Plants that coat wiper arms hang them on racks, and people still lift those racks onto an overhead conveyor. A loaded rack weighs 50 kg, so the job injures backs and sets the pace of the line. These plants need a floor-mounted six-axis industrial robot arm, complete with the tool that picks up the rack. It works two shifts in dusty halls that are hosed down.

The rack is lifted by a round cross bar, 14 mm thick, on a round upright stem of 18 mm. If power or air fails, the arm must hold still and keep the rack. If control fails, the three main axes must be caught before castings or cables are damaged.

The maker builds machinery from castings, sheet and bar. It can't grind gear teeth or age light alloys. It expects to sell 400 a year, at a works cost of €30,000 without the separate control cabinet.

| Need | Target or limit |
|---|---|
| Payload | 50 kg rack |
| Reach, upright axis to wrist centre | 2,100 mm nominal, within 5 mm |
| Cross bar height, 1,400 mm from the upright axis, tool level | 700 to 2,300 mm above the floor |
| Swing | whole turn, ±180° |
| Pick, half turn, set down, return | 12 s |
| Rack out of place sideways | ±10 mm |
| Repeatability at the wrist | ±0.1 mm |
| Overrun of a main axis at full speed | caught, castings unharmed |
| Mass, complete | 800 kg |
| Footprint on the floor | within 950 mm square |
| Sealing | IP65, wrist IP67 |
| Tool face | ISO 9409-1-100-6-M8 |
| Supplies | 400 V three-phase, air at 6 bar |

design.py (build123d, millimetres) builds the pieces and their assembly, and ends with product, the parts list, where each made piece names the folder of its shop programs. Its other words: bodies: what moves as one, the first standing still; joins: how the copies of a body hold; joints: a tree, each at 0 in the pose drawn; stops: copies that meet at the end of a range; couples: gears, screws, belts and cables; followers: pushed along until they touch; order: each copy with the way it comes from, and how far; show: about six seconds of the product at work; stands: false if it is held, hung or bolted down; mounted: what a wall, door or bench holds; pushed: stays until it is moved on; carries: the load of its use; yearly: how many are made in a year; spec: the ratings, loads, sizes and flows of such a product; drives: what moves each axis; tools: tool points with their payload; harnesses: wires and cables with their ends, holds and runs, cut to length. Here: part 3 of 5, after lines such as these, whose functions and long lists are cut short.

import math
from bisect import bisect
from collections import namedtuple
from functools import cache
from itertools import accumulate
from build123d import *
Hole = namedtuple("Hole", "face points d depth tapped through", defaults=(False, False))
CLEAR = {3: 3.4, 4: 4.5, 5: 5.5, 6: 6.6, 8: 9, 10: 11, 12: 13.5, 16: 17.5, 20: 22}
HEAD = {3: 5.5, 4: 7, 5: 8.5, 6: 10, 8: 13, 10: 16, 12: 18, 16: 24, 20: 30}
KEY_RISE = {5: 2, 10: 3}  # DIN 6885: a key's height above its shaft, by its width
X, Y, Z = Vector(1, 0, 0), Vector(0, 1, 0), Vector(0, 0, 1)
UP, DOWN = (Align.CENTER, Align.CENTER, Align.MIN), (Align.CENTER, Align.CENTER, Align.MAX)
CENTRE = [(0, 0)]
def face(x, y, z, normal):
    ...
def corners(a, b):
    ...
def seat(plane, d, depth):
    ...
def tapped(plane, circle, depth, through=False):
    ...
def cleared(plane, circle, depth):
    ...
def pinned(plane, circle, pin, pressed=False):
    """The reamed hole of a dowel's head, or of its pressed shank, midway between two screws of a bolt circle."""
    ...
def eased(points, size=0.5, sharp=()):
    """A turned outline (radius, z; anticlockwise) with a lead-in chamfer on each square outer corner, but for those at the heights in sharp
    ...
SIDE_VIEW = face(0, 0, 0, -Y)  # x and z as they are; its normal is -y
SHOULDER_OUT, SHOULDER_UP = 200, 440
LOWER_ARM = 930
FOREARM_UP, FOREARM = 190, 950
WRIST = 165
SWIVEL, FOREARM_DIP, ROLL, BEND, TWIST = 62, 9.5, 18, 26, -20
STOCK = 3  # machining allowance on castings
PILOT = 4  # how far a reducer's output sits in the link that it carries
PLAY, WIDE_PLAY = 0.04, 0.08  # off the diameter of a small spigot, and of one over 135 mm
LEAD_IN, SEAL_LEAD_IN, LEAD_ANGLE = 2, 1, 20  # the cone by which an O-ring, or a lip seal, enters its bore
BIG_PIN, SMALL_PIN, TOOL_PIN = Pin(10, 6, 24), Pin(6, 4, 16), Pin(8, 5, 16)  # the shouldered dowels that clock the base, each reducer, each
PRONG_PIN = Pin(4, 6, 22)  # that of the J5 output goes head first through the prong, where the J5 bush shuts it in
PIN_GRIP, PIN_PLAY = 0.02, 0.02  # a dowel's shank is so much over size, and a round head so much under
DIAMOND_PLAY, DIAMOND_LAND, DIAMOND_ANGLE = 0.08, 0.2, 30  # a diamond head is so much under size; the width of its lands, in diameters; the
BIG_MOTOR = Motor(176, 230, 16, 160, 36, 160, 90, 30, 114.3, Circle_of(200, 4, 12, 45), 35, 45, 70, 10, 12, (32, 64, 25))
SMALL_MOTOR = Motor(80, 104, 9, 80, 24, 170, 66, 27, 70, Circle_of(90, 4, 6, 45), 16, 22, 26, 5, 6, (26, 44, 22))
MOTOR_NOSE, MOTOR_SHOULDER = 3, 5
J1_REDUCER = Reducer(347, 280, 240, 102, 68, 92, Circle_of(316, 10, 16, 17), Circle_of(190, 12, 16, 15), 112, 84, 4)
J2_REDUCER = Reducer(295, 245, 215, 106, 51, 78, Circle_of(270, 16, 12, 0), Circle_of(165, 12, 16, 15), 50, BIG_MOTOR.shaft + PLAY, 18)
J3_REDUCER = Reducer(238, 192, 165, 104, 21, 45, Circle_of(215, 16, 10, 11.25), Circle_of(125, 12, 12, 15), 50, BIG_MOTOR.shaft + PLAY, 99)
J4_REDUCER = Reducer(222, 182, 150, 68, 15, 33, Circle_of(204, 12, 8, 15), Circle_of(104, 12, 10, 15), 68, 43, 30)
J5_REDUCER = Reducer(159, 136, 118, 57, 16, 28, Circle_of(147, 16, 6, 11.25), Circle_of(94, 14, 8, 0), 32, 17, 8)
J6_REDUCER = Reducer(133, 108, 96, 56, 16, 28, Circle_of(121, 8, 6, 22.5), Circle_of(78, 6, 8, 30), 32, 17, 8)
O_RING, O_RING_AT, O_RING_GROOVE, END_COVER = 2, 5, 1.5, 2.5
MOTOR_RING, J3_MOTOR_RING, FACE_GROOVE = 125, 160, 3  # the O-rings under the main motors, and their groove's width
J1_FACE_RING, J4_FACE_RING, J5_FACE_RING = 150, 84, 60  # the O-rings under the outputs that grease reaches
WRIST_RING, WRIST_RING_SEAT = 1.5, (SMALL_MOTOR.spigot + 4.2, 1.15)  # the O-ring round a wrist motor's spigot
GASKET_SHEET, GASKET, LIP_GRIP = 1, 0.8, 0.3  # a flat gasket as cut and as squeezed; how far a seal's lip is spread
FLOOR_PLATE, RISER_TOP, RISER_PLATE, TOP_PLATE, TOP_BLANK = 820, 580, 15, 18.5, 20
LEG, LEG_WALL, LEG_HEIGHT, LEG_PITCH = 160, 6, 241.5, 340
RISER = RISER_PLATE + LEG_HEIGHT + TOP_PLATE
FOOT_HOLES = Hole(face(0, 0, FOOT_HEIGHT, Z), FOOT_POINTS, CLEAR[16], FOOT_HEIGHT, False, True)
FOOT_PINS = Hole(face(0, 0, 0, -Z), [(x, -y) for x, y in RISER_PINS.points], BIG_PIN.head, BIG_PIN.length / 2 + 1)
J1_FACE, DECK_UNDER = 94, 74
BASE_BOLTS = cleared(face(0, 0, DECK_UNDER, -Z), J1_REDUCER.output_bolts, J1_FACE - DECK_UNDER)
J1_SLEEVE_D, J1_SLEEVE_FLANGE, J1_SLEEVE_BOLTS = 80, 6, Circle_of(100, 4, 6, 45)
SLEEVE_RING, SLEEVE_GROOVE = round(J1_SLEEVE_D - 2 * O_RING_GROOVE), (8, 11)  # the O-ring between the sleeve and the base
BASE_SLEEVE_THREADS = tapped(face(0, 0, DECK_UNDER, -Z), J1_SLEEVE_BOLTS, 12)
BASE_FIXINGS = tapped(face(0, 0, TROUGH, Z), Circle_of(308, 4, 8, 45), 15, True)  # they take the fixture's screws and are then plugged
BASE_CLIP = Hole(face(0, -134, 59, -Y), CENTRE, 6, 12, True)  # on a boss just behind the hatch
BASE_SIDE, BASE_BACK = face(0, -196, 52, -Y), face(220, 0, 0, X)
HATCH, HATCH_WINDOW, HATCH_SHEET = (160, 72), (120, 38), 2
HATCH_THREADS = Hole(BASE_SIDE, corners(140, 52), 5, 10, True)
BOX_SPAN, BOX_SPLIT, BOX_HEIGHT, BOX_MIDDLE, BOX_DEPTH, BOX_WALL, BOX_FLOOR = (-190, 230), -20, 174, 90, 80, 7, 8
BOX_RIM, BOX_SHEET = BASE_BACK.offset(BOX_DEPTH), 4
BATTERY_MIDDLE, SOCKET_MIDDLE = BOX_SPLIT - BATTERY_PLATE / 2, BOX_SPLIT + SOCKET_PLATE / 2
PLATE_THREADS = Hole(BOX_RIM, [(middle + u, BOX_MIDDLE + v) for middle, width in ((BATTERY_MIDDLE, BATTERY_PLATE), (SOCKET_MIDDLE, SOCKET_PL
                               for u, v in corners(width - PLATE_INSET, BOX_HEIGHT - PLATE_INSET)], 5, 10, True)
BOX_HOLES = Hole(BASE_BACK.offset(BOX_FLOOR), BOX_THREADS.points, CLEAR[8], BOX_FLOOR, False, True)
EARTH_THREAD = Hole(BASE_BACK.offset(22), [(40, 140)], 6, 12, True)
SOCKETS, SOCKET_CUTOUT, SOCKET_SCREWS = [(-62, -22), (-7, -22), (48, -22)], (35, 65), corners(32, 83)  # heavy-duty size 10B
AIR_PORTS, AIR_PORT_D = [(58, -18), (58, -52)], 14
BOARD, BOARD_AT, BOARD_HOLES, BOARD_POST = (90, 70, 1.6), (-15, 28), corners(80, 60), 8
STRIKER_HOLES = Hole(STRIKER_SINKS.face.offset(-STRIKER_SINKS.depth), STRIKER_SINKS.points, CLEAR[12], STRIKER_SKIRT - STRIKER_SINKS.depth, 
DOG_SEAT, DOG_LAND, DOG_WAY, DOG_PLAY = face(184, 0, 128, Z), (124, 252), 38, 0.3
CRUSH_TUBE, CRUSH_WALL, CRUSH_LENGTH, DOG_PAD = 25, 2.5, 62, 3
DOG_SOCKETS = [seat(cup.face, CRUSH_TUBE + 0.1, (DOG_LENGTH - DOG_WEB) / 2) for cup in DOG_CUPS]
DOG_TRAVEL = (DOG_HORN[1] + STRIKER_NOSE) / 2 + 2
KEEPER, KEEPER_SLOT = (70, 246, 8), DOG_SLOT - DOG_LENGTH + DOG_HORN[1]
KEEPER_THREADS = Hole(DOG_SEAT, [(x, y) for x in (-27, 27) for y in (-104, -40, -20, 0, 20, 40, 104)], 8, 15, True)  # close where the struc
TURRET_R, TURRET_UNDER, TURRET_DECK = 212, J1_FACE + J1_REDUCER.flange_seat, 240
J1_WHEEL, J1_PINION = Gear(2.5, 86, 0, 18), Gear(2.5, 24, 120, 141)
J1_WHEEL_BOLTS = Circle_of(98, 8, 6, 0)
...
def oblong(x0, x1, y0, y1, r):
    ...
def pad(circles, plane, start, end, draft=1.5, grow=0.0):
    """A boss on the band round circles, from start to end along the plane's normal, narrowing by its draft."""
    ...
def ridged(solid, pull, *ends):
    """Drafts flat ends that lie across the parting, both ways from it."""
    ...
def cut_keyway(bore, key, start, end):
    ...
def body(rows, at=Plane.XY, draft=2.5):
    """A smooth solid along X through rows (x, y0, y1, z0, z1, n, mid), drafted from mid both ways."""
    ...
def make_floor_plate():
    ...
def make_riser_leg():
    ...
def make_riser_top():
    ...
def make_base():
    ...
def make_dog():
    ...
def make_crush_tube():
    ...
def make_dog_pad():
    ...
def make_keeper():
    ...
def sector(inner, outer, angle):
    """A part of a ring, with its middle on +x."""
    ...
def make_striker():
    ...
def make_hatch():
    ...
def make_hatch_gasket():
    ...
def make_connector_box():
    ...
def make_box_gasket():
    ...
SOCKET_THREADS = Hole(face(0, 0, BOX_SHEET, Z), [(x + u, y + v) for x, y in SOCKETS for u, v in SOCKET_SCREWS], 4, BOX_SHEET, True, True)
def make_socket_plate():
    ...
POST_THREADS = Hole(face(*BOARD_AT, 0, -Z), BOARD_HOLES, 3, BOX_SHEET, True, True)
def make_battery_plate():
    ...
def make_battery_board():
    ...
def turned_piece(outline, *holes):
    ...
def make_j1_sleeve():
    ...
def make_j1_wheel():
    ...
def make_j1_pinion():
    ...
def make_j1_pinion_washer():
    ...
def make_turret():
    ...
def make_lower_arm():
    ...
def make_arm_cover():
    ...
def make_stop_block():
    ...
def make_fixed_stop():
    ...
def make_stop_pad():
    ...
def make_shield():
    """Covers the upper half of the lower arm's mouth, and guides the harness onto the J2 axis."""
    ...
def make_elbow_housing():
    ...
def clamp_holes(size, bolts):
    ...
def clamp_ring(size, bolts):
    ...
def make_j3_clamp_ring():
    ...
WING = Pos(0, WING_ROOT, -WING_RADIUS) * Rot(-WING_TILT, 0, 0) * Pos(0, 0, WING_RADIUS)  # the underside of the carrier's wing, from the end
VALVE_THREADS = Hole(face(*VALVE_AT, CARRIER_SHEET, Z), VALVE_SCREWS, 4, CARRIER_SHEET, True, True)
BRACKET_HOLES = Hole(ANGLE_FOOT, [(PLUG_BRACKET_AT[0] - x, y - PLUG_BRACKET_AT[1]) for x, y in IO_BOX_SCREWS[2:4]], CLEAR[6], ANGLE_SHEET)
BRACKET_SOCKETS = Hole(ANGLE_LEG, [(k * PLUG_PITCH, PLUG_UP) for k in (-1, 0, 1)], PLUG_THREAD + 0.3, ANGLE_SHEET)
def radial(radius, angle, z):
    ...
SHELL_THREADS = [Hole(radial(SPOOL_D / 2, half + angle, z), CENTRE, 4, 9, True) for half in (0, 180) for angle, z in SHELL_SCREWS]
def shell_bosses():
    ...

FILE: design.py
def make_forearm_tube():
    with BuildPart() as spool:
        add(turned_piece(SPOOL, SPOOL_REAR_HOLES, SPOOL_FRONT_HOLES, *SPOOL_PINS))
        add([boss & turned(tube(0, SPOOL_D, 0, SPOOL_LENGTH)) for boss in shell_bosses()])
        drill(*SHELL_THREADS)
        cut_face_groove(SPOOL_PINS[0].face, J4_FACE_RING)
    return spool.part


def make_j4_clamp_ring():
    return clamp_ring(J4_CLAMP, J4_REDUCER.output_bolts)


def make_fork_clamp():
    bore, outside, thick = FORK_CLAMP
    with BuildPart() as clamp:
        extrude(sector(bore / 2, outside / 2, FORK_CLAMP_ARC), thick, dir=Z)
        drill(clamp_holes(FORK_CLAMP, SPOOL_BOLTS._replace(first=0)))
    return clamp.part


def make_forearm_shell():
    with BuildPart() as shell:
        with BuildSketch(Plane.XZ.rotated((0, 0, -SHELL_ARC / 2))):
            with Locations((SPOOL_D / 2, 0.5)):
                Rectangle(SHELL_SHEET, SPOOL_LENGTH - 1, align=Align.MIN)
        revolve(axis=Axis.Z, revolution_arc=SHELL_ARC)
        drill(*[seat(radial(SPOOL_D / 2 + 3, angle, z), 5, 5) for angle, z in SHELL_SCREWS])
    return shell.part


# ---------------------------------------------------------------- wrist

PRONGS = [Rot(180, 0, 0), Rot(0, 0, 0)]  # the J5 side and the J6 side are alike, half a turn apart


def both(hole):
    return [hole._replace(face=Plane(side * hole.face.location)) for side in PRONGS]


@cache
def fork_outside():
    with BuildPart() as fork:
        add(body([(x, -wide, wide, -high, high, n, 0) for x, wide, high, n in FORK_ROWS], draft=1.5))
        add(ridged(turned([(0, FORK_ROOT - 7), (96, FORK_ROOT - 7), (100, FORK_ROOT + 3), (100, -446), (92, -436), (0, -436)], Plane.YZ), Z, ROOT_FACE.offset(STOCK + 2)))
        for side in PRONGS:
            add(side * pad(PRONG_OUTLINE, Plane.XY, FORK_GAP - STOCK - 1, FORK_OUT + STOCK, 2, grow=1.5))
            add(side * pad(PRONG_OUTLINE[1:3], Plane.XY, FORK_GAP - STOCK - 1, 0, HEEL_DRAFT, grow=1.5))
    return fork.part


def throat(stock=0):
    return pad(oblong(THROAT + stock, 200, stock - FORK_GAP, FORK_GAP - stock, THROAT_R - stock), SIDE_VIEW, -140, 140, 0)


@cache
def fork_core():
    """The two motor bays, and the cable way to them."""
    bay = pad(oblong(*MOTOR_BAY, -140, -WEB, 6), Plane.XY, FORK_GAP - STOCK, -140, 0) & pad(oblong(MOTOR_BAY[0], 0, -160, FORK_GAP - STOCK, BAY_FILLET), SIDE_VIEW, 0, 160, 0)
    with BuildPart() as core:
        add(turned([(0, FORK_ROOT - 50), (50, FORK_ROOT - 40), (50, -462), (76, -450), (78, -404), (66, -392), (0, -392)], Plane.YZ))
        add(pad(oblong(-24, 24, -40, 40, 12), Plane.YZ, -400, -214, 0))
        for side in PRONGS:
            add(side * bay)
            add(side * pad(oblong(-290, -212, -140, 44, 18), SIDE_VIEW, 35, 140, 0))
            add(side * turned([(0, 30), (13, 30), (13, 112), (0, 112)], face(-238, 0, 68, -Y)))
            add(side * pad([(-200, 82, 10), (-232, 70, 11)], SIDE_VIEW, -30, 84, 0))
        add(pad(oblong(-290, -212, -78, 78, 18), SIDE_VIEW, -36, 36, 0))
        x, y, _ = WEB_CLIP.face.origin
        add(pad(oblong(x - 9, x + 9, y - WEB_CLIP.depth, y + 2, 2), Plane.XY, -FORK_GAP, FORK_GAP, 0), mode=Mode.SUBTRACT)
    return core.part


def make_fork():
    motor_x, (length, height) = TRAIN_AT[4][0], MOTOR_LEDGE
    with BuildPart() as fork:
        add(fork_outside())
        add(fork_core(), mode=Mode.SUBTRACT)
        add(throat(), mode=Mode.SUBTRACT)
        split(bisect_by=ROOT_FACE, keep=Keep.BOTTOM)
        for side in PRONGS:
            split(bisect_by=Plane(side * Pos(0, 0, FORK_OUT)), keep=Keep.BOTTOM)
            with BuildSketch(Plane(side * face(motor_x, -WEB - 1, FORK_GAP - height / 2, -Y).location)):
                SlotOverall(length, height)
            extrude(amount=120, mode=Mode.SUBTRACT)
        for pocket in (WHEEL_POCKET, IDLER_POCKETS, PINION_POCKET, FORK_RING_SEAT):
            drill(*both(pocket))
        drill(TRUNNION_SEAT, TRUNNION_BORE, J5_BUSH_BORE, J5_SEAT, ROOT_SEAT)
        drill(J5_PIN, ROOT_PIN, THROAT_PORT, FORK_MARK, WEB_CLIP_SEAT, WEB_CLIP)
        drill(*both(IDLER_HOLES), *both(COVER_THREADS), *both(WRIST_MOTOR_THREADS), TRUNNION_THREADS, J5_BOLTS, ROOT_THREADS, GUARD_THREADS)
        cut_lead_in(TRUNNION_BORE)
    return fork.part


def prong_outline():
    with BuildSketch() as outline:
        add(belt(PRONG_OUTLINE))
        with Locations(*COVER_THREADS.points):
            Circle(CLEAR[5] / 2, mode=Mode.SUBTRACT)
    return outline.sketch


def make_side_cover():
    with BuildPart() as cover:
        extrude(prong_outline(), COVER_SHEET)
        drill(COVER_GREASE)
    return cover.part


def make_side_gasket():
    with BuildPart() as gasket:
        with BuildSketch():
            add(prong_outline())
            for pocket in (WHEEL_POCKET, IDLER_POCKETS, PINION_POCKET):
                with Locations(*pocket.points):
                    Circle(pocket.d / 2, mode=Mode.SUBTRACT)
        extrude(amount=GASKET_SHEET)
    return gasket.part


def make_throat_guard():
    flat = FORK_GAP - THROAT_R
    with BuildPart() as guard:
        with BuildSketch():
            Rectangle(GUARD_WIDTH, 2 * flat)
            Circle(CLEAR[HOSE_GLAND] / 2, mode=Mode.SUBTRACT)
            with Locations(*GUARD_THREADS.points):
                Circle(CLEAR[4] / 2, mode=Mode.SUBTRACT)
        extrude(amount=GUARD_SHEET)
        revolve(guard.faces().sort_by(Axis.Y)[-1], Axis((0, flat, THROAT_R - 1), X), GUARD_ARC)
        mirror(about=Plane.XZ)
    return guard.part


def make_j5_bush():
    with BuildPart() as bush:
        add(turned_piece(J5_BUSH, J5_BUSH_HOLES))
        cut_face_groove(J5_BUSH_SEAL, J5_FACE_RING)
    return bush.part


def make_j6_bush():
    return turned_piece(J6_BUSH, J6_BUSH_HOLES)


def make_trunnion():
    with BuildPart() as trunnion:
        add(turned_piece(TRUNNION, TRUNNION_HOLES))
        cut_groove(TRUNNION_RING, TRUNNION_GROOVE)
    return trunnion.part


def make_spacer():
    return turned_piece(SPACER)


@cache
def head_outside():
    with BuildPart() as head:
        drum = turned([(0, HEAD_BACK - 3), (HEAD_R - 9, HEAD_BACK), (HEAD_R - 0.5, HEAD_BACK + 8), (HEAD_R - 0.5, HEAD_FRONT - 12), (HEAD_R - 5, HEAD_FRONT + 6), (0, HEAD_FRONT + 6)], Plane.YZ)
        add(ridged(drum, Z, J6_MOUTH.face.offset(STOCK + 1)))
        for inner, outer in ((EAR_TOP, HEAD_R + STOCK), (EAR_BOTTOM, -HEAD_R - STOCK)):
            loft([Plane.XY.offset(inner) * belt([(0, 0, 78), (78, 0, 58)]), Plane.XY.offset(outer) * belt([(0, 0, 74), (100, 0, 20)])], ruled=True)
        add(turned([(0, -HEAD_R - STOCK), (85, -HEAD_R - STOCK), (87, EAR_BOTTOM), (0, EAR_BOTTOM)]))  # round the J5 reducer
        add(pad([(0, 0, GEAR_CASE[1]), (50, 0, GEAR_CASE[1])], Plane.XY, EAR_BOTTOM, EAR_TOP, 0))
        add(pad(oblong(46, 100, -HEAD_BLOCK - 2, HEAD_BLOCK + 2, 3), Plane.XY, EAR_BOTTOM, EAR_TOP, 0))
    return head.part


@cache
def head_core():
    """The three bores that meet at the wrist centre."""
    with BuildPart() as core:
        add(turned([(0, -115), (75, -115), (77.5, -68), (65, -68), (65, J5_FLOOR), (GEAR_CASE[0], J5_FLOOR), (GEAR_CASE[0], EAR_TOP), (39, EAR_TOP), (37, 115), (0, 115)]))
        add(turned([(0, J5_FLOOR), (65, J5_FLOOR), (65, -20), (0, -20)]) & pad(oblong(0, 80, -24, 24, 4), Plane.XY, -60, 0, 0))
        add(turned([(0, -60), (12, -60), (9, -41), (0, -41)], Plane.YZ), mode=Mode.SUBTRACT)
        add(turned([(0, 30), (38, 30), (38, 95), (51, 95), (51, 125), (67, 125), (67, 175), (0, 188)], Plane.YZ))
    return core.part


HOOD_LAND = 70  # the hood's flats end here


def make_wrist_head():
    with BuildPart() as head:
        add(head_outside())
        add(head_core(), mode=Mode.SUBTRACT)
        for plane in (J5_MOUTH.face, EAR_SEAT.face, J6_MOUTH.face):
            split(bisect_by=plane, keep=Keep.BOTTOM)
        for side in (1, -1):
            add(pad(oblong(30, HOOD_LAND, EAR_BOTTOM + 2, EAR_TOP - 2, 6), SIDE_VIEW, side * HEAD_BLOCK, side * 90, 0), mode=Mode.SUBTRACT)
        drill(J5_MOUTH, J5_CASE_SEAT, EAR_SEAT, EAR_BORE, J6_MOUTH, J6_CASE_SEAT, J6_BUSH_SEAT)
        for case_seat in (J5_CASE_SEAT, J6_CASE_SEAT):
            cut_lead_in(case_seat)
        cut_lead_in(EAR_SEAT, SEAL_LEAD_IN)
        drill(J5_CASE_THREADS, J6_CASE_THREADS, J6_BUSH_THREADS, SEAL_RING_THREADS, *WRIST_HOOD_THREADS, J5_CASE_PIN, J6_CASE_PIN, HEAD_MARK)
        drill(*[spot(port, PORT_SPOT, 2) for port in HEAD_PORTS], *HEAD_PORTS, AIR_PIPE_HOLE)
    return head.part


def make_wrist_hood():
    """The smooth drum on which the tool's air hose winds."""
    with BuildPart() as cover:
        with BuildSketch(Plane.XY.offset(EAR_BOTTOM + WRIST_HOOD_GAP)):
            for radius, mode in ((HEAD_BLOCK + WRIST_HOOD_SHEET, Mode.ADD), (HEAD_BLOCK, Mode.SUBTRACT)):
                Circle(radius, mode=mode)
                Rectangle(WRIST_HOOD_LEG, 2 * radius, align=(Align.MIN, Align.CENTER), mode=mode)
        extrude(amount=EAR_TOP - EAR_BOTTOM - 2 * WRIST_HOOD_GAP)
        drill(*[spot(threads, 5, WRIST_HOOD_SHEET) for threads in WRIST_HOOD_THREADS], *[spot(port, PORT_SPOT, 6) for port in HEAD_PORTS])
    return cover.part


def make_seal_ring():
    return turned_piece(SEAL_RING, SEAL_RING_SINKS, SEAL_RING_HOLES, SEAL_RING_MARK)


def make_tool_flange():
    return turned_piece(FLANGE, FLANGE_SINKS, FLANGE_HOLES, FLANGE_THREADS, FLANGE_DOWEL, FLANGE_PIN, FLANGE_MARK, UNION_THREAD)


def make_air_pipe():
    with BuildPart() as pipe:
        with BuildSketch(Plane.XY.offset(AIR_PIPE_SPAN[0])):
            Circle(AIR_PIPE[1] / 2)
            Circle(AIR_PIPE[0] / 2, mode=Mode.SUBTRACT)
        extrude(amount=AIR_PIPE_SPAN[1] - AIR_PIPE_SPAN[0])
    return pipe.part


# ---------------------------------------------------------------- rack fork


def make_tool_neck():
    return turned_piece(TOOL_NECK, NECK_HOLES, NECK_DOWEL)


TOOL_FLOOR = TOOL_UNDER + SOLE
TOOL_BACK_TOP = 42
SOLE_THREADS = Hole(face(TINE_ROOT, 0, SOLE, Z), TINE_HOLES, 12, SOLE, True, True)


def make_tool_sole():
    with BuildPart() as sole:
        with BuildSketch():
            add(belt(oblong(NECK - 6, TOOL_NOSE, -TOOL_HALF - 6, TOOL_HALF + 6, 8)))
        extrude(amount=SOLE)
        drill(SOLE_THREADS)
    return sole.part

def upright(top, window):
    with BuildPart() as plate:
        with BuildSketch():
            add(belt(oblong(-TOOL_HALF, TOOL_HALF, TOOL_FLOOR, top, 2)))
            Circle(window / 2, mode=Mode.SUBTRACT)
            with PolarLocations(TOOL_BOLTS.d / 2, TOOL_BOLTS.count):
                Circle(DRIVER_WAY / 2, mode=Mode.SUBTRACT)
        extrude(amount=TOOL_PLATE)
    return plate.part


def make_tool_back():
    return upright(TOOL_BACK_TOP, 50)


def make_tool_wall():
    return upright(TOOL_TOP, 60)


def make_tool_gusset():
    start = NECK + TOOL_PLATE
    with BuildPart() as gusset:
        with BuildSketch():
            with BuildLine():
                Polyline((start, TOOL_BACK_TOP - 8), (start, TOOL_FLOOR), (TOOL_WALL, TOOL_FLOOR), (TOOL_WALL, TOOL_TOP - 8))
                RadiusArc((TOOL_WALL, TOOL_TOP - 8), (start, TOOL_BACK_TOP - 8), -100)
            make_face()
        extrude(amount=TOOL_PLATE)
    return gusset.part


def make_neck_rib():
    with BuildPart() as rib:
        Box(NECK - NECK_FLANGE, NECK_RIB, TOOL_PLATE, align=Align.MIN)
    return rib.part


def make_gate_yoke():
    (_, low), (_, high) = YOKE_HOLES.points
    with BuildPart() as yoke:
        with BuildSketch():
            SlotCenterPoint((GATE_AT, (low + high) / 2), (GATE_AT, high), YOKE_BAR)
            SlotCenterPoint(((GATE_AT + CYLINDER_AT) / 2 - 1, CYLINDER_UP), (CYLINDER_AT, CYLINDER_UP), YOKE_BAR)
        extrude(amount=YOKE_SHEET)
        drill(YOKE_HOLES, YOKE_SOCKETS, YOKE_EYE)
    return yoke.part


def make_tine():
    """A rack's stem finds the slot by its flared mouth, and its cross bar drops into the upper tine's groove."""
    funnel = TINE_MOUTH / 2 / math.tan(math.radians(TINE_FLARE))
    with BuildPart() as tine:
        with BuildSketch():
            add(belt([(TINE_LENGTH - 6, 20, 6), (100, TINE_WIDTH / 2 - 6, 6), (6, TINE_WIDTH / 2 - 6, 6), (6, 6 - TINE_WIDTH / 2, 6), (100, 6 - TINE_WIDTH / 2, 6), (TINE_LENGTH - 6, -20, 6)]))
            with Locations((TINE_LENGTH, 0)):
                SlotOverall(2 * TINE_SLOT[0], TINE_SLOT[1], mode=Mode.SUBTRACT)
                Polygon((-funnel, 0), (funnel, -TINE_MOUTH), (funnel, TINE_MOUTH), align=None, mode=Mode.SUBTRACT)
        extrude(amount=TINE_SHEET)
        with Locations((TINE_GROOVE_AT, 0, TINE_SHEET)):
            Box(TINE_GROOVE[0], TINE_WIDTH, TINE_GROOVE[1], align=DOWN, mode=Mode.SUBTRACT)
        drill(TINE_BOLTS, CYLINDER_HOLES, GATE_WAY)
    return tine.part


def make_low_post():
    return turned_piece(LOW_POST)


def make_high_post():
    return turned_piece(HIGH_POST)


# ---------------------------------------------------------------- bought parts


def socket_places(motor):
    """The mouths of the power socket and the encoder socket, which face the flange."""
    out, wide, high = motor.sockets
    return [(motor.body / 2 + out / 2 + 1, y, high - motor.length) for y in (-0.22 * wide, 0.29 * wide)]


def make_motor(motor):
    out, wide, high = motor.sockets
    with BuildPart() as stator:
        with BuildSketch():
            Rectangle(motor.square, motor.square)
            Circle(motor.corners / 2, mode=Mode.INTERSECT)
        extrude(amount=-motor.plate)
        for start, end, less in ((motor.plate, 0.22 * motor.length, 0), (0.22 * motor.length, 0.72 * motor.length, 3), (0.72 * motor.length, motor.length, 0)):
            with BuildSketch(Plane.XY.offset(-start)) as frame:
                Rectangle(motor.body - less, motor.body - less)
                chamfer(frame.vertices(), motor.bevel)
            extrude(amount=start - end)
        add(turned(eased([(0, -motor.length - motor.cap_length), (motor.cap / 2, -motor.length - motor.cap_length), (motor.cap / 2, -40), (0, -40)], 4)))
        add(turned(eased([(0, -2), ((motor.spigot - PLAY) / 2, -2), ((motor.spigot - PLAY) / 2, MOTOR_NOSE), (0, MOTOR_NOSE)])))
        with Locations((motor.body / 2 - 10, 0, -motor.length)):
            Box(out + 10, wide, high, align=(Align.MIN, Align.CENTER, Align.MIN))
        tie = motor.body - 1.6 * motor.bevel
        with Locations(*[(u, v, -motor.length) for u, v in corners(tie, tie)]):
            Cylinder(motor.body / 26, motor.body / 26, align=DOWN)  # the heads of the tie bolts
        with Locations(*[(0, side * (motor.body - 3) / 2, -0.4 * motor.length) for side in (1, -1)]):
            Box(0.3 * motor.body, 1, 0.28 * motor.length)  # rating plates
        add(turned(rotor_outline(motor, 0.05)), mode=Mode.SUBTRACT)
        drill(cleared(Plane.XY, motor.bolts, motor.plate))
    return stator.part


def rotor_outline(motor, air=0.0):
    back, front, r = -0.85 * motor.length - air, -0.2 * motor.length + air, 0.27 * motor.body + air
    return [(0, back), (r, back), (r, front), (motor.shoulder / 2 + air, front), (motor.shoulder / 2 + air, MOTOR_SHOULDER), (motor.shaft / 2, MOTOR_SHOULDER),
            (motor.shaft / 2, motor.reach - 0.5), (motor.shaft / 2 - 0.5, motor.reach), (0, motor.reach)]


def rotor_thread(motor):
    return Hole(Plane.XY.offset(motor.reach), CENTRE, motor.tip_screw, 2 * motor.tip_screw, True)


def make_rotor(motor):
    with BuildPart() as rotor:
        add(turned(rotor_outline(motor)))
        with Locations((0, 0, MOTOR_SHOULDER + 2)):
            Box(motor.shaft / 2 + KEY_RISE[motor.key], motor.key, motor.reach - MOTOR_SHOULDER - 4, align=(Align.MIN, Align.CENTER, Align.MIN))
        drill(rotor_thread(motor))
    return rotor.part


def slip(d):
    return d - (PLAY if d < 135 else WIDE_PLAY)


def raceway(reducer, radius, air=0.0):
    """The step by which a reducer's own bearings hold one of its parts in the next."""
    low, high = -0.7 * reducer.length - air, -0.3 * reducer.length + air
    return [(radius + air, low), (radius + 2 + air, low), (radius + 2 + air, high), (radius + air, high)]


def case_holes(reducer):
    return cleared(Plane.XY.offset(-reducer.flange_top), reducer.case_bolts, reducer.flange_seat - reducer.flange_top)


def output_threads(reducer):
    return tapped(Plane.XY, reducer.output_bolts, 1.8 * reducer.output_bolts.screw)


def pin_of(reducer):
    return BIG_PIN if reducer.output_bolts.screw > 10 else SMALL_PIN


def case_pin(reducer):
    return pinned(Plane.XY.offset(pin_of(reducer).length / 2 + 1 - reducer.flange_seat), reducer.case_bolts, pin_of(reducer), pressed=True)


def output_pin(reducer):
    return pinned(Plane.XY, reducer.output_bolts, PRONG_PIN if reducer == J5_REDUCER else pin_of(reducer))


def input_threads(reducer, bolts):
    return tapped(face(0, 0, -reducer.length - reducer.tail, -Z), bolts, 2.2 * bolts.screw)


@cache
def make_reducer_case(reducer):
    inner, outer, groove = slip(reducer.output) / 2, slip(reducer.spigot) / 2, -reducer.flange_seat - O_RING_AT
    eye, cover = reducer.shaft / 2 + 0.1, END_COVER - reducer.length
    return turned_piece([(inner + 0.05, cover), (eye, cover), (eye, -reducer.length), (outer - 0.5, -reducer.length), (outer, 0.5 - reducer.length), (outer, groove - 1.4), (outer - O_RING_GROOVE, groove - 1.4),
                         (outer - O_RING_GROOVE, groove + 1.4), (outer, groove + 1.4), (outer, -reducer.flange_seat), (reducer.flange / 2, -reducer.flange_seat),
                         (reducer.flange / 2, -reducer.flange_top), (outer, -reducer.flange_top), (outer, -8), (inner + 0.05, -8), *raceway(reducer, inner, 0.05)[::-1]], case_holes(reducer), case_pin(reducer))


@cache
def make_reducer_output(reducer):
    inner, outer, back = reducer.shaft / 2, slip(reducer.output) / 2, END_COVER + 0.5 - reducer.length
    return turned_piece([(inner + 0.05, back), (outer, back), *raceway(reducer, outer), (outer, -0.5), (outer - 0.5, 0), (inner + 6, 0), (inner + 6, -3),
                         (inner + 0.05, -3), *raceway(reducer, inner, 0.05)[::-1]], output_threads(reducer), output_pin(reducer))


def make_reducer_input(reducer, bolts=None):
    back, outer = -reducer.length - reducer.tail, reducer.shaft / 2
    with BuildPart() as shaft:
        add(turned([(0, back), (outer, back), *raceway(reducer, outer), (outer, -5), (0, -5)]))
        if bolts:
            drill(seat(Plane.XY, reducer.bore, -back), input_threads(reducer, bolts))
        elif reducer in (J5_REDUCER, J6_REDUCER):
            drill(seat(Plane.XY, reducer.bore, -back), seat(Plane.XY, 24, INPUT_RECESS))
            cut_keyway(reducer.bore, 5, back, 1 - INPUT_RECESS)
        else:
            drill(seat(face(0, 0, back, -Z), reducer.bore, BIG_MOTOR.reach))
            cut_keyway(reducer.bore, BIG_MOTOR.key, back, back + BIG_MOTOR.reach)
    return shaft.part


def o_ring_bore(reducer):
    return round(reducer.spigot - 2 * O_RING_GROOVE)


def make_o_ring(bore, cord=O_RING):
    with BuildPart() as seal:
        Torus((bore + cord) / 2, cord / 2)
    return seal.part


def make_lip_seal(shaft, outside, width):
    r, rim = shaft / 2 - LIP_GRIP, outside / 2 + 0.1
    return turned_piece([(r + 1, 0), (rim, 0), (rim, width), (rim - 1.5, width), (rim - 1.5, 1.5), (r + 2.5, 1.5), (r + 2.5, width - 1), (r, width - 1), (r, width - 3)])


def make_ring(bore, outside, width):
    """A bearing ring or a washer."""
    return turned_piece([(bore / 2, 0), (outside / 2, 0), (outside / 2, width), (bore / 2, width)])


def make_race(bearing, outer):
    bore, outside, width = bearing
    air, middle = 0.05 * outer, (bore + outside) / 4 - 1
    track = [(middle + out + air, z) for out, z in ((0, 0), (0, width / 3 - air), (2, width / 3 - air), (2, 2 * width / 3 + air), (0, 2 * width / 3 + air), (0, width))]
    edge = (outside if outer else bore) / 2
    return turned_piece([*track, (edge, width), (edge, 0)])


def make_dowel(d, length, *threads):
    return turned_piece(tube(0, d, 0, length, d / 10), *threads)


def make_round_dowel(pin, play=PIN_PLAY):
    """Its shank, on +z, is pressed in up to the shoulder."""
    shank, head, end, ease = (pin.shank + PIN_GRIP) / 2, (pin.head - play) / 2, pin.length / 2, max(pin.head, pin.shank) / 10
    return turned_piece([(0, -end), (head - ease, -end), (head, ease - end), (head, 0), (shank, 0), (shank, end - ease), (shank - ease, end), (0, end)])


def make_diamond_dowel(pin):
    """It clocks what a spigot or a round dowel centres: its head bears on two lands, and is relieved along x, toward that centre."""
    land, lean = DIAMOND_LAND * pin.head / 2, math.tan(math.radians(DIAMOND_ANGLE))
    waist = land + lean * math.sqrt(((pin.head - DIAMOND_PLAY) / 2) ** 2 - land ** 2)
    with BuildPart() as dowel:
        add(make_round_dowel(pin, DIAMOND_PLAY))
        with BuildSketch():
            Circle(pin.head)
            Polygon((waist, 0), (0, waist / lean), (-waist, 0), (0, -waist / lean), mode=Mode.SUBTRACT)
        extrude(amount=-pin.length / 2, mode=Mode.SUBTRACT)
    return dowel.part


def make_circlip():
    with BuildPart() as clip:
        add(make_ring(CIRCLIP_GROOVE[0], 21, 1))
        Box(12, 2, 4, align=(Align.MIN, Align.CENTER, Align.CENTER), mode=Mode.SUBTRACT)
    return clip.part


def make_key():
    with BuildPart() as key:
        with BuildSketch(face(WRIST_SHAFT / 2 - 3, 0, 0, X)):
            SlotOverall(KEY_LENGTH, 5, rotation=90)
        extrude(amount=5)
    return key.part


@cache
def make_screw(standard, d, length):
    if standard == "ISO4762":
        high, head = d, [(HEAD[d] / 2, 0), (HEAD[d] / 2, 0.9 * d), (HEAD[d] / 2 - 0.1 * d, d), (0, d)]
    else:
        high, head = 0.55 * d, [(0.9 * d, 0), (0.9 * d, 0.12 * d), (0.72 * d, 0.38 * d), (0.42 * d, 0.55 * d), (0, 0.55 * d)]
    with BuildPart() as screw:
        add(turned([(0, -length), (d / 2 - 0.5, -length), (d / 2, 0.5 - length), (d / 2, 0), *head]))
        with BuildSketch(Plane.XY.offset(high)):
            RegularPolygon((0.4 if standard == "ISO4762" else 0.31) * d, 6, major_radius=False)
        extrude(amount=-0.55 * high, mode=Mode.SUBTRACT)
    return screw.part


def make_hollow_screw():
    with BuildPart() as screw:
        add(make_screw("ISO4762", BEVEL_THREAD.d, BEVEL_THREAD.depth))
        drill(seat(Plane.XY.offset(6), AIR_PIPE[1] + 0.5, 20))
    return screw.part


def post_thread(d, length):
    return Hole(Plane.XY.offset(length), CENTRE, d, min(2 * d, length - 2.5), True)


def make_post(d, length, stud):
    with BuildPart() as post:
        with BuildSketch():
            RegularPolygon(0.9 * d, 6, major_radius=False)
        extrude(amount=length)
        Cylinder(d / 2, stud, align=DOWN)
        drill(post_thread(d, length))
    return post.part


def make_grease_nipple():
    with BuildPart() as nipple:
        with BuildSketch():
            RegularPolygon(4, 6, major_radius=False)
        extrude(amount=3)
        add(turned([(0, -5), (3, -5), (3, 1), (2.2, 3), (2.2, 6), (3.25, 7.5), (2, 10), (0, 10)]))
    return nipple.part


def clip_eye(bundle):
    return 0, bundle / 2 + 10, bundle / 2 + 2


def make_clip(bundle):
    _, y, z = clip_eye(bundle)
    with BuildPart() as clip:
        with BuildSketch(Plane.YZ):
            with Locations((-7, 0)):
                Rectangle(y + 7, 2, align=Align.MIN)
            with Locations((y, z + 0.01)):
                Circle(z)
                Circle(bundle / 2, mode=Mode.SUBTRACT)
        extrude(amount=7.5, both=True)
        drill(seat(Plane.XY.offset(2), CLEAR[6], 2))
    return clip.part


def make_gland(thread, bundle):
    with BuildPart() as gland:
        with BuildSketch():
            RegularPolygon(thread / 2 + 3, 6, major_radius=False)
        extrude(amount=5)
        add(turned([(0, -10), (thread / 2, -10), (thread / 2, 4), (thread / 2 + 2, 6), (thread / 2 + 2, 16), (thread / 2 - 2, 22), (0, 22)]))
        drill(seat(Plane.XY.offset(22), bundle, 32))
    return gland.part


def make_grommet():
    r = BAY_MOUTH_R + 0.2
    return turned_piece(eased([(WRIST_BUNDLE / 2, -11), (r, -11), (r, 0), (31, 0), (31, 3), (WRIST_BUNDLE / 2, 3)], 1))


def make_fitting(thread, stud, height, bore):
    """A small gland, bulkhead socket, push-in fitting or rotary union."""
    with BuildPart() as fitting:
        with BuildSketch():
            RegularPolygon(thread / 2 + 1.5, 6, major_radius=False)
        extrude(amount=height / 2)
        add(turned([(0, -stud), (thread / 2, -stud), (thread / 2, 1), (thread / 2 + 1, 2), (thread / 2 + 1, height), (0, height)]))
        drill(seat(Plane.XY.offset(height), bore, height + stud))
    return fitting.part


def union_rotor_outline(air=0.0):
    return [(0, -18), (3 + air, -18), (3 + air, 2 - air), (4.5 + air, 2 - air), (4.5 + air, 8 + air), (0, 8 + air)]


def make_air_union():
    with BuildPart() as union:
        add(make_fitting(UNION_THREAD.d, UNION_THREAD.depth, 20, AIR_PIPE[0]))
        add(turned(union_rotor_outline(0.03)), mode=Mode.SUBTRACT)
    return union.part


def make_air_union_rotor():
    mouth = face(0, 0, -18, -Z)
    return turned_piece(union_rotor_outline(), seat(mouth, AIR_PIPE[1], 8), seat(mouth, AIR_PIPE[0], 30))


CYLINDER_THREADS = Hole(face(-CYLINDER_AT, CYLINDER[1] / 2, -GATE_OUT, Y), CYLINDER_HOLES.points, 5, 12, True)
ROD_THREAD = Hole(Plane.XY, CENTRE, 6, 12, True)


def piston_outline(air=0.0, stroke=0):
    back, rod, bore = 8 - CYLINDER_NOSE - CYLINDER[2], CYLINDER_ROD / 2 + air, CYLINDER_BORE / 2 + air
    return [(0, back), (bore, back), (bore, back + 10 + stroke), (rod, back + 10 + stroke), (rod, 0), (0, 0)]


def make_gate_cylinder():
    with BuildPart() as cylinder:
        with BuildSketch(Plane.XY.offset(-CYLINDER_NOSE)):
            RectangleRounded(*CYLINDER[:2], 2)
        extrude(amount=-CYLINDER[2])
        add(turned(piston_outline(0.03, GATE_STROKE)), mode=Mode.SUBTRACT)
        drill(CYLINDER_THREADS)
    return cylinder.part


def make_gate_piston():
    return turned_piece(piston_outline(), ROD_THREAD)


def make_lock_nut(thread, flats):
    with BuildPart() as nut:
        with BuildSketch():
            RegularPolygon(flats / 2, 6, major_radius=False)
            Circle(thread / 2, mode=Mode.SUBTRACT)
        extrude(amount=-4)
    return nut.part


SOCKET_HEIGHT, SOCKET_BACK, PLUG_HEIGHT, PEG_OUT, PEG_UP = 26, -8, 72, 39, 14


def make_panel_socket():
    with BuildPart() as socket:
        for width, length, start, end in ((43, 93, 0, 4), (41, 72, 4, SOCKET_HEIGHT), (34, 64, SOCKET_BACK, SOCKET_HEIGHT + 10)):
            with BuildSketch(Plane.XY.offset(start)):
                RectangleRounded(width, length, 3)
            extrude(amount=end - start)
        inner, hook = PEG_OUT + 0.2, SOCKET_HEIGHT + PEG_UP
        for plane in (Plane.YZ, Plane.YZ.rotated((0, 0, 180))):
            with BuildSketch(plane):
                Polygon((inner, 3), (inner + 1.2, 3), (inner + 1.2, hook + 5), (inner, hook + 5), (inner - 0.9, hook + 0.5), (inner - 0.9, hook), (inner, hook), align=None)
            extrude(amount=9, both=True)
        drill(Hole(Plane.XY.offset(4), SOCKET_SCREWS, CLEAR[4], 4))
    return socket.part


def make_plug_hood():
    with BuildPart() as plug:
        add(pad(oblong(-21.5, 21.5, -36.5, 36.5, 6), Plane.XY, 0, 50, 2))
        add(turned(eased([(0, 45), (16, 45), (16, PLUG_HEIGHT), (0, PLUG_HEIGHT)], 3), face(0, 12, 0, Z)))
        with Locations((0, 0, PEG_UP)):
            Box(16, 2 * PEG_OUT, 3, align=DOWN)
        with BuildSketch():
            RectangleRounded(34, 64, 3)
        extrude(amount=10, mode=Mode.SUBTRACT)
    return plug.part


IO_BOX_THREADS = Hole(face(0, 0, 0, -Z), [(u, -v) for u, v in IO_BOX_SCREWS], 6, 14, True)
PLUG_GUARD_THREADS = Hole(Plane((IO_BOX_END.origin.X, *PLUG_GUARD_AT), x_dir=-Z, z_dir=-X), PLUG_GUARD_SCREWS, 4, 9, True)


def make_io_box():
    with BuildPart() as box:
        for start, end, less in ((0, IO_BOX[2] - 4, 2), (IO_BOX[2] - 4, IO_BOX[2], 0)):
            with BuildSketch(Plane.XY.offset(start)):
                RectangleRounded(IO_BOX[0] - less, IO_BOX[1] - less, 3)
            extrude(amount=end - start)
        with Locations(*[(u, v, IO_BOX[2]) for u, v in corners(IO_BOX[0] - 24, IO_BOX[1] - 24)]):
            Cylinder(3.5, 2, align=UP)
        drill(IO_BOX_THREADS, PLUG_GUARD_THREADS)
    return box.part


def make_valve():
    with BuildPart() as valve:
        Box(*VALVE, align=UP)
        drill(Hole(Plane.XY.offset(VALVE[2]), VALVE_SCREWS, CLEAR[4], VALVE[2]))
    return valve.part


# ---------------------------------------------------------------- where everything stands

FLIP, ALONG_X = Rot(180, 0, 0), Plane.YZ.location
BASE = Pos(0, 0, RISER)
TUR = BASE * Rot(0, 0, 180 + SWIVEL)
LOW = TUR * Pos(SHOULDER_OUT, 0, SHOULDER_UP)
ELB = LOW * Pos(0, 0, LOWER_ARM) * Rot(0, FOREARM_DIP, 0)
FOR = ELB * Pos(FOREARM, 0, FOREARM_UP) * Rot(ROLL, 0, 0)
TILT = FOR * Rot(0, 0, BEND)
TOOL = TILT * Pos(WRIST, 0, 0) * Rot(TWIST, 0, 0)


def spin(angle):
    return Rot(0, 0, angle)


def up(z):
    return Pos(0, 0, z)


def meshed(driver, follower, angle, bearing):
    """How the follower stands when the driver has a tooth at this angle, and the follower lies on that bearing from it."""
    return bearing + 180 + (180 + (bearing - angle) * driver.teeth) / follower.teeth


def train_angles(first):
    return list(accumulate(zip(TRAIN, TRAIN[1:], TRAIN_BEARINGS), lambda angle, mesh: meshed(*mesh[:2], angle, mesh[2]), initial=first))


J1_OUT, J1_BODY = BASE * up(J1_FACE) * FLIP, TUR * up(J1_FACE) * FLIP
J1_GEAR = TUR * up(J1_FACE + J1_REDUCER.length + J1_REDUCER.tail)
J2_OUT, J2_BODY = LOW * face(0, J2_FACE, 0, -Y).location, TUR * J2_CASE.location * up(J2_REDUCER.flange_seat)
J3_OUT, J3_BODY = ELB * face(0, J3_FACE, 0, -Y).location, LOW * J3_CASE.location * up(J3_REDUCER.flange_seat)
J4_OUT, J4_BODY = FOR * Pos(J4_FACE - FOREARM, 0, 0) * ALONG_X, ELB * J4_CASE.location * up(J4_REDUCER.flange_seat)
J4_GEAR = J4_BODY * up(-J4_REDUCER.length - J4_REDUCER.tail) * FLIP
J5_OUT, J5_BODY = FOR * up(-J5_FACE) * FLIP, TILT * up(-J5_FACE) * FLIP
MOUNT = TOOL * ALONG_X * spin(-TOOL_BOLTS.first)
J6_OUT, J6_BODY = MOUNT * up(-FLANGE_HEIGHT), TILT * ALONG_X * up(J6_FACE)
SIDES = [FOR * side for side in PRONGS]
TRAIN_ANGLES = [train_angles(0), train_angles(BEND)]
MOTORS = [TUR * J1_MOTOR_SEAT.location * spin(180) * FLIP, TUR * J2_MOTOR_SEAT.location * spin(90) * FLIP, LOW * J3_MOTOR_SEAT.location * spin(90) * FLIP,
          ELB * J4_MOTOR_SEAT.location * FLIP, *[side * WRIST_MOTOR_SEAT.location * FLIP for side in SIDES]]
ROTORS = [TUR * J1_MOTOR_SEAT.location * spin(meshed(J1_WHEEL, J1_PINION, 0, J1_MOTOR_BEARING)) * FLIP, MOTORS[1], MOTORS[2],
          MOTORS[3] * spin(meshed(J4_WHEEL, J4_PINION, 0, 90)), *[motor * spin(angles[4]) for motor, angles in zip(MOTORS[4:], TRAIN_ANGLES)]]
IDLERS = [side * Pos(*TRAIN_AT[k], GEAR_PLANE) * spin(angles[k]) for side, angles in zip(SIDES, TRAIN_ANGLES) for k in (1, 2, 3)]
J5_GEAR = SIDES[0] * up(GEAR_PLANE)
BEVELS = [TILT, TILT * ALONG_X * spin(180 / BEVEL_TEETH)]
SHAFT_BEARINGS = [*[idler * up(2) for idler in IDLERS], *[FOR * up(z) for z in BEVEL_BEARINGS], BEVELS[1] * up(BEVEL_BEARINGS[0])]
SHAFT_ENDS = [*[rotor * up(SMALL_MOTOR.reach + 1) for rotor in ROTORS[3:]], J5_GEAR * up(-82) * FLIP, *[bevel * up(BEVEL_END + 1) for bevel in BEVELS]]
TUBE = J4_OUT * up(-PILOT)
FORK_CLAMPS = [TUBE * SPOOL_FRONT_HOLES.face.location * spin(angle) for angle in (90, 270)]
SHIELD = LOW * SHIELD_FACE.location
SOCKET_PANEL, BATTERY_PANEL = (BASE * BOX_RIM.location * Pos(middle, BOX_MIDDLE, GASKET) for middle in (SOCKET_MIDDLE, BATTERY_MIDDLE))
BATTERY_BOARD = BATTERY_PANEL * POST_THREADS.face.location * up(BOARD_POST)
STOPS = [LOW * floor.location for floor in STOP_SEATS]
DOG = BASE * DOG_SEAT.location * up(-DOG_WAY)
CRUSH_TUBES = [DOG * socket.face.location * up(-socket.depth) for socket in DOG_SOCKETS]
STRIKER_AT = TUR * up(TURRET_UNDER) * FLIP
PINION_BEARINGS = [ROTORS[0] * up(J1_BEARING_AT), ROTORS[3] * up(J4_BEARING_AT)]
THROAT_GLAND, HEAD_FITTING, UNION = FOR * THROAT_PORT.face.location * up(GUARD_SHEET), TILT * AIR_PORT.face.location, J6_OUT * UNION_THREAD.face.location
GATE = TOOL * face(TINE_ROOT, -GATE_OUT, 0, -Y).location
GATE_DRIVE = GATE * Pos(CYLINDER_AT, CYLINDER_UP)
FIXED_STOP = J2_BODY * up(-J2_REDUCER.flange_top) * spin(FIXED_STOP_ANGLE)
CARRIER = ELB * up(CARRIER_UP)
REAR_CROWN = CARRIER * Pos(REAR_HOOD_AT, 0, CARRIER_SHEET + REAR_POST + HOOD_SHEET)
FRONT_CROWN = CARRIER * Pos(FRONT_HOOD_AT, 0, CARRIER_SHEET + FRONT_POST + HOOD_SHEET)
IO = CARRIER * WING * Pos(*IO_BOX_AT, CARRIER_SHEET)
BRACKET = IO * Plane((*PLUG_BRACKET_AT, -CARRIER_SHEET), x_dir=-X, z_dir=-Z).location
ELBOW_SOCKETS = [BRACKET * at * spin(90) for at in places(BRACKET_SOCKETS)]
TRUNK, ARM_BUNDLE, ELBOW_BUNDLE, WRIST_BUNDLE, BRANCH = 28, 22, 19, 14, 13  # the harness across, from the base outward; and the branches to the J1 and J4 motors
TRUNK_CLIPS = [BASE * BASE_CLIP.face.location * spin(180), TUR * places(TURRET_CLIPS)[0] * spin(125)]
WRIST_CLIPS = [ELB * SADDLE_CLIP.face.location * spin(150), FOR * WEB_CLIP.face.location * spin(180)]
GROMMET = ELB * BAY_MOUTH.location
HEAD_CLIPS = [LOW * at * spin(angle - 90) for at, angle in zip(places(ARM_CLIPS), ARM_CLIP_ANGLES)]
ELBOW_CLIPS = [IO * at * spin(angle) for at, angle in zip(places(IO_BOX_THREADS, CARRIER_SHEET), (-75, 0))]
BRANCH_CLIPS = [TUR * places(TURRET_CLIPS)[1] * spin(-15), ELBOW_CLIPS[1]]


def on(frame, hole, lift=0.0):
    return [frame * at for at in places(hole, lift)]


def clocked(frame, hole, lift=0.0):
    """The place of a diamond dowel on a bolt circle, with x pointing away from the spigot."""
    (u, v), = hole.points
    return on(frame, hole, lift)[0] * spin(math.degrees(math.atan2(v, u)))


def pin_places(*drives):
    """The dowels of reducers: the one that is pressed into the case, then the one that is pressed into the link on the output."""
    return [at for reducer, case, output in drives for at in (clocked(case, case_pin(reducer), -case_pin(reducer).depth), clocked(output, output_pin(reducer)))]


FOOT_DIAMOND, FOOT_ROUND = on(BASE, FOOT_PINS)  # they lie in line along x
BIG_PINS = pin_places((J1_REDUCER, J1_BODY, J1_OUT), (J2_REDUCER, J2_BODY, J2_OUT), (J3_REDUCER, J3_BODY, J3_OUT)) + [FOOT_DIAMOND]
HEAD_DOWEL, PRONG_DOWEL = pin_places((J5_REDUCER, J5_BODY, J5_OUT))
SMALL_PINS = pin_places((J4_REDUCER, J4_BODY, J4_OUT)) + [HEAD_DOWEL] + pin_places((J6_REDUCER, J6_BODY, J6_OUT)) + [clocked(TUBE, SPOOL_PINS[1]) * FLIP]
CAP, BUTTON = "ISO4762", "ISO7380"
SCREWS = {  # standard, size, length, places
    "Foot screw": (CAP, 16, 45, on(BASE, FOOT_HOLES, 3)),
    "Box screw": (CAP, 8, 20, on(BASE, BOX_HOLES)),
    "Earth screw": (CAP, 6, 10, on(BASE, EARTH_THREAD, 0.7)),
    "Plate screw": (BUTTON, 5, 12, on(BASE, PLATE_THREADS, GASKET + BOX_SHEET)),
    "Hatch screw": (BUTTON, 5, 10, on(BASE, HATCH_THREADS, GASKET + HATCH_SHEET)),

    "Socket screw": (CAP, 4, 8, on(SOCKET_PANEL, SOCKET_THREADS, 4)),
    "Board screw": (BUTTON, 3, 6, [BATTERY_BOARD * Pos(u, v, BOARD[2]) for u, v in BOARD_HOLES]),
    "Sleeve screw": (CAP, 6, 16, on(BASE, BASE_SLEEVE_THREADS, J1_SLEEVE_FLANGE)),
    "J1 case screw": (CAP, 16, 45, on(J1_BODY, case_holes(J1_REDUCER))),
    "J1 output screw": (CAP, 16, 45, on(BASE, BASE_BOLTS)),
    "J1 wheel screw": (CAP, 6, 20, on(J1_GEAR, J1_WHEEL_HOLES)),
    "J1 pinion screw": (CAP, 12, 25, [ROTORS[0] * up(BIG_MOTOR.reach + 7)]),
    "J2 case screw": (CAP, 12, 45, [at for k, at in enumerate(on(J2_BODY, case_holes(J2_REDUCER))) if k not in FIXED_STOP_BOLTS]),
    "Fixed stop screw": (CAP, 12, 70, on(FIXED_STOP, FIXED_STOP_HOLES)),
    "J2 output screw": (CAP, 16, 50, on(LOW, ARM_BOLTS)),
    "J3 case screw": (CAP, 10, 40, on(J3_BODY, case_holes(J3_REDUCER))),
    "J3 output screw": (CAP, 12, 45, on(ELB, ELBOW_BOLTS, J3_CLAMP[2])),
    "J4 case screw": (CAP, 8, 45, on(J4_BODY, case_holes(J4_REDUCER))),
    "J4 output screw": (CAP, 10, 55, on(TUBE, SPOOL_REAR_HOLES, J4_CLAMP[2])),
    "J4 wheel screw": (CAP, 5, 18, on(J4_GEAR, J4_WHEEL_HOLES)),
    "J5 case screw": (CAP, 6, 30, on(J5_BODY, case_holes(J5_REDUCER))),
    "J5 output screw": (CAP, 8, 25, on(FOR, J5_BOLTS, J5_BUSH_FLANGE[1])),
    "J6 bush screw": (CAP, 5, 16, on(TILT, J6_BUSH_THREADS, J6_BUSH_FLANGE)),
    "J6 case screw": (CAP, 6, 30, on(J6_BODY, case_holes(J6_REDUCER))),
    "J6 output screw": (CAP, 8, 18, on(J6_OUT, FLANGE_HOLES)),
    "Main motor screw": (CAP, 12, 30, [at for motor in MOTORS[:3] for at in on(motor * FLIP, cleared(Plane.XY, BIG_MOTOR.bolts, 0), BIG_MOTOR.plate)]),
    "Wrist motor screw": (CAP, 6, 20, [at for motor in MOTORS[3:] for at in on(motor * FLIP, cleared(Plane.XY, SMALL_MOTOR.bolts, 0), SMALL_MOTOR.plate)]),
    "Shaft screw": (BUTTON, 6, 12, [end * up(2) for end in SHAFT_ENDS[:5]]),
    "Stop screw": (CAP, 12, 45, [at for stop in STOPS for at in on(stop, STOP_HOLES)]),
    "Striker screw": (CAP, 12, 25, on(STRIKER_AT, STRIKER_HOLES)),
    "Keeper screw": (CAP, 8, 20, on(BASE, KEEPER_THREADS, KEEPER[2])),
    "Base plug": (BUTTON, 8, 10, on(BASE, BASE_FIXINGS)),
    "Shield screw": (CAP, 6, 14, on(LOW, SHIELD_THREADS, SHIELD_SHEET)),
    "Arm cover screw": (BUTTON, 5, 10, on(LOW, ARM_COVER_THREADS, ARM_COVER_SHEET)),
    "Clip screw": (CAP, 6, 10, [clip * up(2) for clip in TRUNK_CLIPS + HEAD_CLIPS + BRANCH_CLIPS[:1] + WRIST_CLIPS]),
    "Carrier screw": (CAP, 6, 14, on(ELB, CARRIER_THREADS, CARRIER_SHEET)),
    "Hood screw": (BUTTON, 5, 8, [crown * Pos(u, v) for crown, posts in ((REAR_CROWN, REAR_POSTS), (FRONT_CROWN, FRONT_POSTS)) for u, v in posts]),
    "Hood side screw": (BUTTON, 5, 8, on(FRONT_CROWN * FLIP, FRONT_HOOD_HOLE)),
    "Signal box screw": (CAP, 6, 14, [clip * up(2) for clip in ELBOW_CLIPS] + on(BRACKET, BRACKET_HOLES) + on(IO, IO_BOX_THREADS, CARRIER_SHEET)[4:]),
    "Plug guard screw": (BUTTON, 4, 8, on(IO, PLUG_GUARD_THREADS, ANGLE_SHEET)),
    "Valve screw": (CAP, 4, 40, on(CARRIER, VALVE_THREADS, VALVE[2])),
    "Fork screw": (CAP, 8, 50, on(TUBE, SPOOL_FRONT_HOLES, FORK_CLAMP[2])),
    "Shell screw": (BUTTON, 4, 8, [at for thread in SHELL_THREADS for at in on(TUBE, thread, SHELL_SHEET)]),
    "Guard screw": (BUTTON, 4, 8, on(FOR, GUARD_THREADS, GUARD_SHEET)),
    "Trunnion screw": (BUTTON, 5, 12, on(FOR, TRUNNION_HOLES)),
    "Cover screw": (BUTTON, 5, 16, [at for side in SIDES for at in on(side, COVER_THREADS, GASKET + COVER_SHEET)]),
    "Wrist hood screw": (BUTTON, 4, 8, [at for threads in WRIST_HOOD_THREADS for at in on(TILT, threads, WRIST_HOOD_SHEET)]),
    "Seal ring screw": (CAP, 4, 12, on(TILT * J6_MOUTH.face.location, SEAL_RING_HOLES)),
    "Tool screw": (CAP, 8, 20, on(MOUNT, NECK_HOLES)),
    "Cylinder screw": (CAP, 5, 30, on(GATE_DRIVE, CYLINDER_THREADS, TINE_SHEET)),
    "Yoke screw": (CAP, 6, 20, on(GATE, YOKE_EYE)),
    "Gate screw": (CAP, 6, 16, on(GATE, YOKE_HOLES)),
    "Tine screw": (CAP, 12, 160, [TOOL * Pos(TINE_ROOT + u, v, TINE_LEVELS[1] + TINE_SHEET) for u, v in TINE_HOLES]),
}
GREASE_PORTS = [on(TUR, TURRET_GREASE), on(TUR, J2_GREASE), on(LOW, J3_GREASE), on(ELB, J4_GREASE), *[on(side * up(FORK_OUT + GASKET), COVER_GREASE) for side in SIDES],
                [TILT * port.face.location for port in HEAD_GREASE]]
SCREWS["Grease plug"] = (BUTTON, 6, 6, [outlet for _, outlet in GREASE_PORTS])


def copies(piece, where):
    return [at * piece for at in where]


def screws(name):
    return copies(make_screw(*SCREWS[name][:3]), SCREWS[name][3])


def o_ring_at(body_at, reducer):
    return body_at * up(-reducer.flange_seat - O_RING_AT)


if __name__ == "__main__":
    assembly = Compound(children=[
        make_floor_plate(),  # Floor plate-1
        *copies(make_riser_leg(), [Pos(x, y, RISER_PLATE) for x, y in corners(LEG_PITCH, LEG_PITCH)]),  # Riser leg
        up(RISER - TOP_PLATE) * make_riser_top(),  # Riser top-1
        BASE * make_base(),  # Base-1
        *copies(make_ring(17, 30, 3), on(BASE, FOOT_HOLES)),  # Foot washer
        DOG * make_dog(),  # Dog-1
        *copies(make_crush_tube(), CRUSH_TUBES),  # Crush tube
        *copies(make_dog_pad(), [at * up(CRUSH_LENGTH + DOG_TRAVEL) for at in CRUSH_TUBES]),  # Dog pad
        BASE * DOG_SEAT.location * make_keeper(),  # Keeper-1
        STRIKER_AT * make_striker(),  # Striker-1
        FOOT_ROUND * make_round_dowel(BIG_PIN),  # Foot dowel-1
        *copies(make_diamond_dowel(BIG_PIN), BIG_PINS),  # Main dowel
        *copies(make_diamond_dowel(SMALL_PIN), SMALL_PINS),  # Wrist dowel
        PRONG_DOWEL * make_diamond_dowel(PRONG_PIN),  # Prong dowel-1
        BASE * BASE_SIDE.location * make_hatch_gasket(),  # Hatch gasket-1
        BASE * BASE_SIDE.location * up(GASKET) * make_hatch(),  # Hatch-1
        BASE * make_connector_box(),  # Connector box-1
        *copies(make_ring(6.4, 11, 0.7), on(BASE, EARTH_THREAD)),  # Earth lock washer
        BASE * BOX_RIM.location * make_box_gasket(),  # Box gasket-1
        SOCKET_PANEL * make_socket_plate(),  # Socket plate-1
        BATTERY_PANEL * make_battery_plate(),  # Battery plate-1
        BATTERY_BOARD * make_battery_board(),  # Battery board-1
        *copies(make_post(3, BOARD_POST, BOX_SHEET), on(BATTERY_PANEL, POST_THREADS)),  # Board post
        *copies(make_panel_socket(), [SOCKET_PANEL * Pos(u, v, BOX_SHEET) for u, v in SOCKETS]),  # Panel socket
        *copies(make_plug_hood(), [SOCKET_PANEL * Pos(u, v, BOX_SHEET + SOCKET_HEIGHT) for u, v in SOCKETS]),  # Plug hood
        *copies(make_gland(AIR_PORT_D, 4), [BATTERY_PANEL * Pos(u, v, BOX_SHEET) for u, v in AIR_PORTS]),  # Air fitting
        *copies(make_lock_nut(AIR_PORT_D, 19), [BATTERY_PANEL * Pos(u, v) for u, v in AIR_PORTS]),  # Air fitting nut
        BASE * up(DECK_UNDER) * make_j1_sleeve(),  # J1 sleeve-1
        BASE * up(DECK_UNDER + sum(SLEEVE_GROOVE) / 2) * make_o_ring(SLEEVE_RING),  # Sleeve O ring-1
        J1_OUT * up(O_RING_GROOVE / 2) * make_o_ring(J1_FACE_RING),  # J1 face O ring-1
        J1_OUT * make_reducer_output(J1_REDUCER),  # J1 reducer output-1
        J1_BODY * make_reducer_case(J1_REDUCER),  # J1 reducer case-1
        J1_BODY * make_reducer_input(J1_REDUCER, J1_WHEEL_BOLTS),  # J1 reducer input-1
        o_ring_at(J1_BODY, J1_REDUCER) * make_o_ring(o_ring_bore(J1_REDUCER)),  # J1 O ring-1
        J1_GEAR * make_j1_wheel(),  # J1 wheel-1
        ROTORS[0] * make_j1_pinion(),  # J1 pinion-1
        ROTORS[0] * up(BIG_MOTOR.reach + 1) * make_j1_pinion_washer(),  # J1 pinion washer-1
        PINION_BEARINGS[0] * make_race(J1_BEARING, False),  # J1 bearing inner ring-1
        PINION_BEARINGS[0] * make_race(J1_BEARING, True),  # J1 bearing outer ring-1
        TUR * make_turret(),  # Turret-1
        TUR * TURRET_BORE.face.location * make_lip_seal(J1_SLEEVE_D, TURRET_SEAL_SEAT.d, 10),  # J1 lip seal-1
        *copies(make_o_ring(MOTOR_RING), [motor * up(O_RING_GROOVE / 2) for motor in MOTORS[:2]]),  # Main motor O ring
        MOTORS[2] * up(O_RING_GROOVE / 2) * make_o_ring(J3_MOTOR_RING),  # J3 motor O ring-1
        *copies(make_o_ring(SMALL_MOTOR.spigot, WRIST_RING), [motor * up(WRIST_RING_SEAT[1] / 2) for motor in MOTORS[3:]]),  # Wrist motor O ring
        *copies(make_motor(BIG_MOTOR), MOTORS[:3]),  # Main motor
        *copies(make_rotor(BIG_MOTOR), ROTORS[:3]),  # Main rotor
        J2_OUT * make_reducer_output(J2_REDUCER),  # J2 reducer output-1
        J2_BODY * make_reducer_case(J2_REDUCER),  # J2 reducer case-1
        J2_BODY * spin(-90) * make_reducer_input(J2_REDUCER),  # J2 reducer input-1
        o_ring_at(J2_BODY, J2_REDUCER) * make_o_ring(o_ring_bore(J2_REDUCER)),  # J2 O ring-1
        FIXED_STOP * make_fixed_stop(),  # Fixed stop-1
        LOW * make_lower_arm(),  # Lower arm-1
        LOW * HAND_FACE.location * make_arm_cover(),  # Arm cover-1
        *copies(make_stop_block(), STOPS),  # Stop block
        *copies(make_stop_pad(), [stop * Pos(side * (STOP_BLOCK[0] + STOP_PAD[0]) / 2, 0, STOP_BLOCK[2] - STOP_PAD[2]) for stop in STOPS for side in (1, -1)]),  # Stop pad
        SHIELD * make_shield(),  # Shield-1
        SHIELD * up(SHIELD_SHEET) * make_gland(SHOULDER_GLAND, SHOULDER_GUIDE),  # Shoulder gland-1
        SHIELD * make_lock_nut(SHOULDER_GLAND, 60),  # Shoulder gland nut-1
        J3_OUT * make_reducer_output(J3_REDUCER),  # J3 reducer output-1
        J3_BODY * make_reducer_case(J3_REDUCER),  # J3 reducer case-1
        J3_BODY * spin(-90) * make_reducer_input(J3_REDUCER),  # J3 reducer input-1
        o_ring_at(J3_BODY, J3_REDUCER) * make_o_ring(o_ring_bore(J3_REDUCER)),  # J3 O ring-1
        ELB * make_elbow_housing(),  # Elbow housing-1
        ELB * ELBOW_BOLTS.face.location * make_j3_clamp_ring(),  # J3 clamp ring-1
        GROMMET * make_grommet(),  # Bay grommet-1
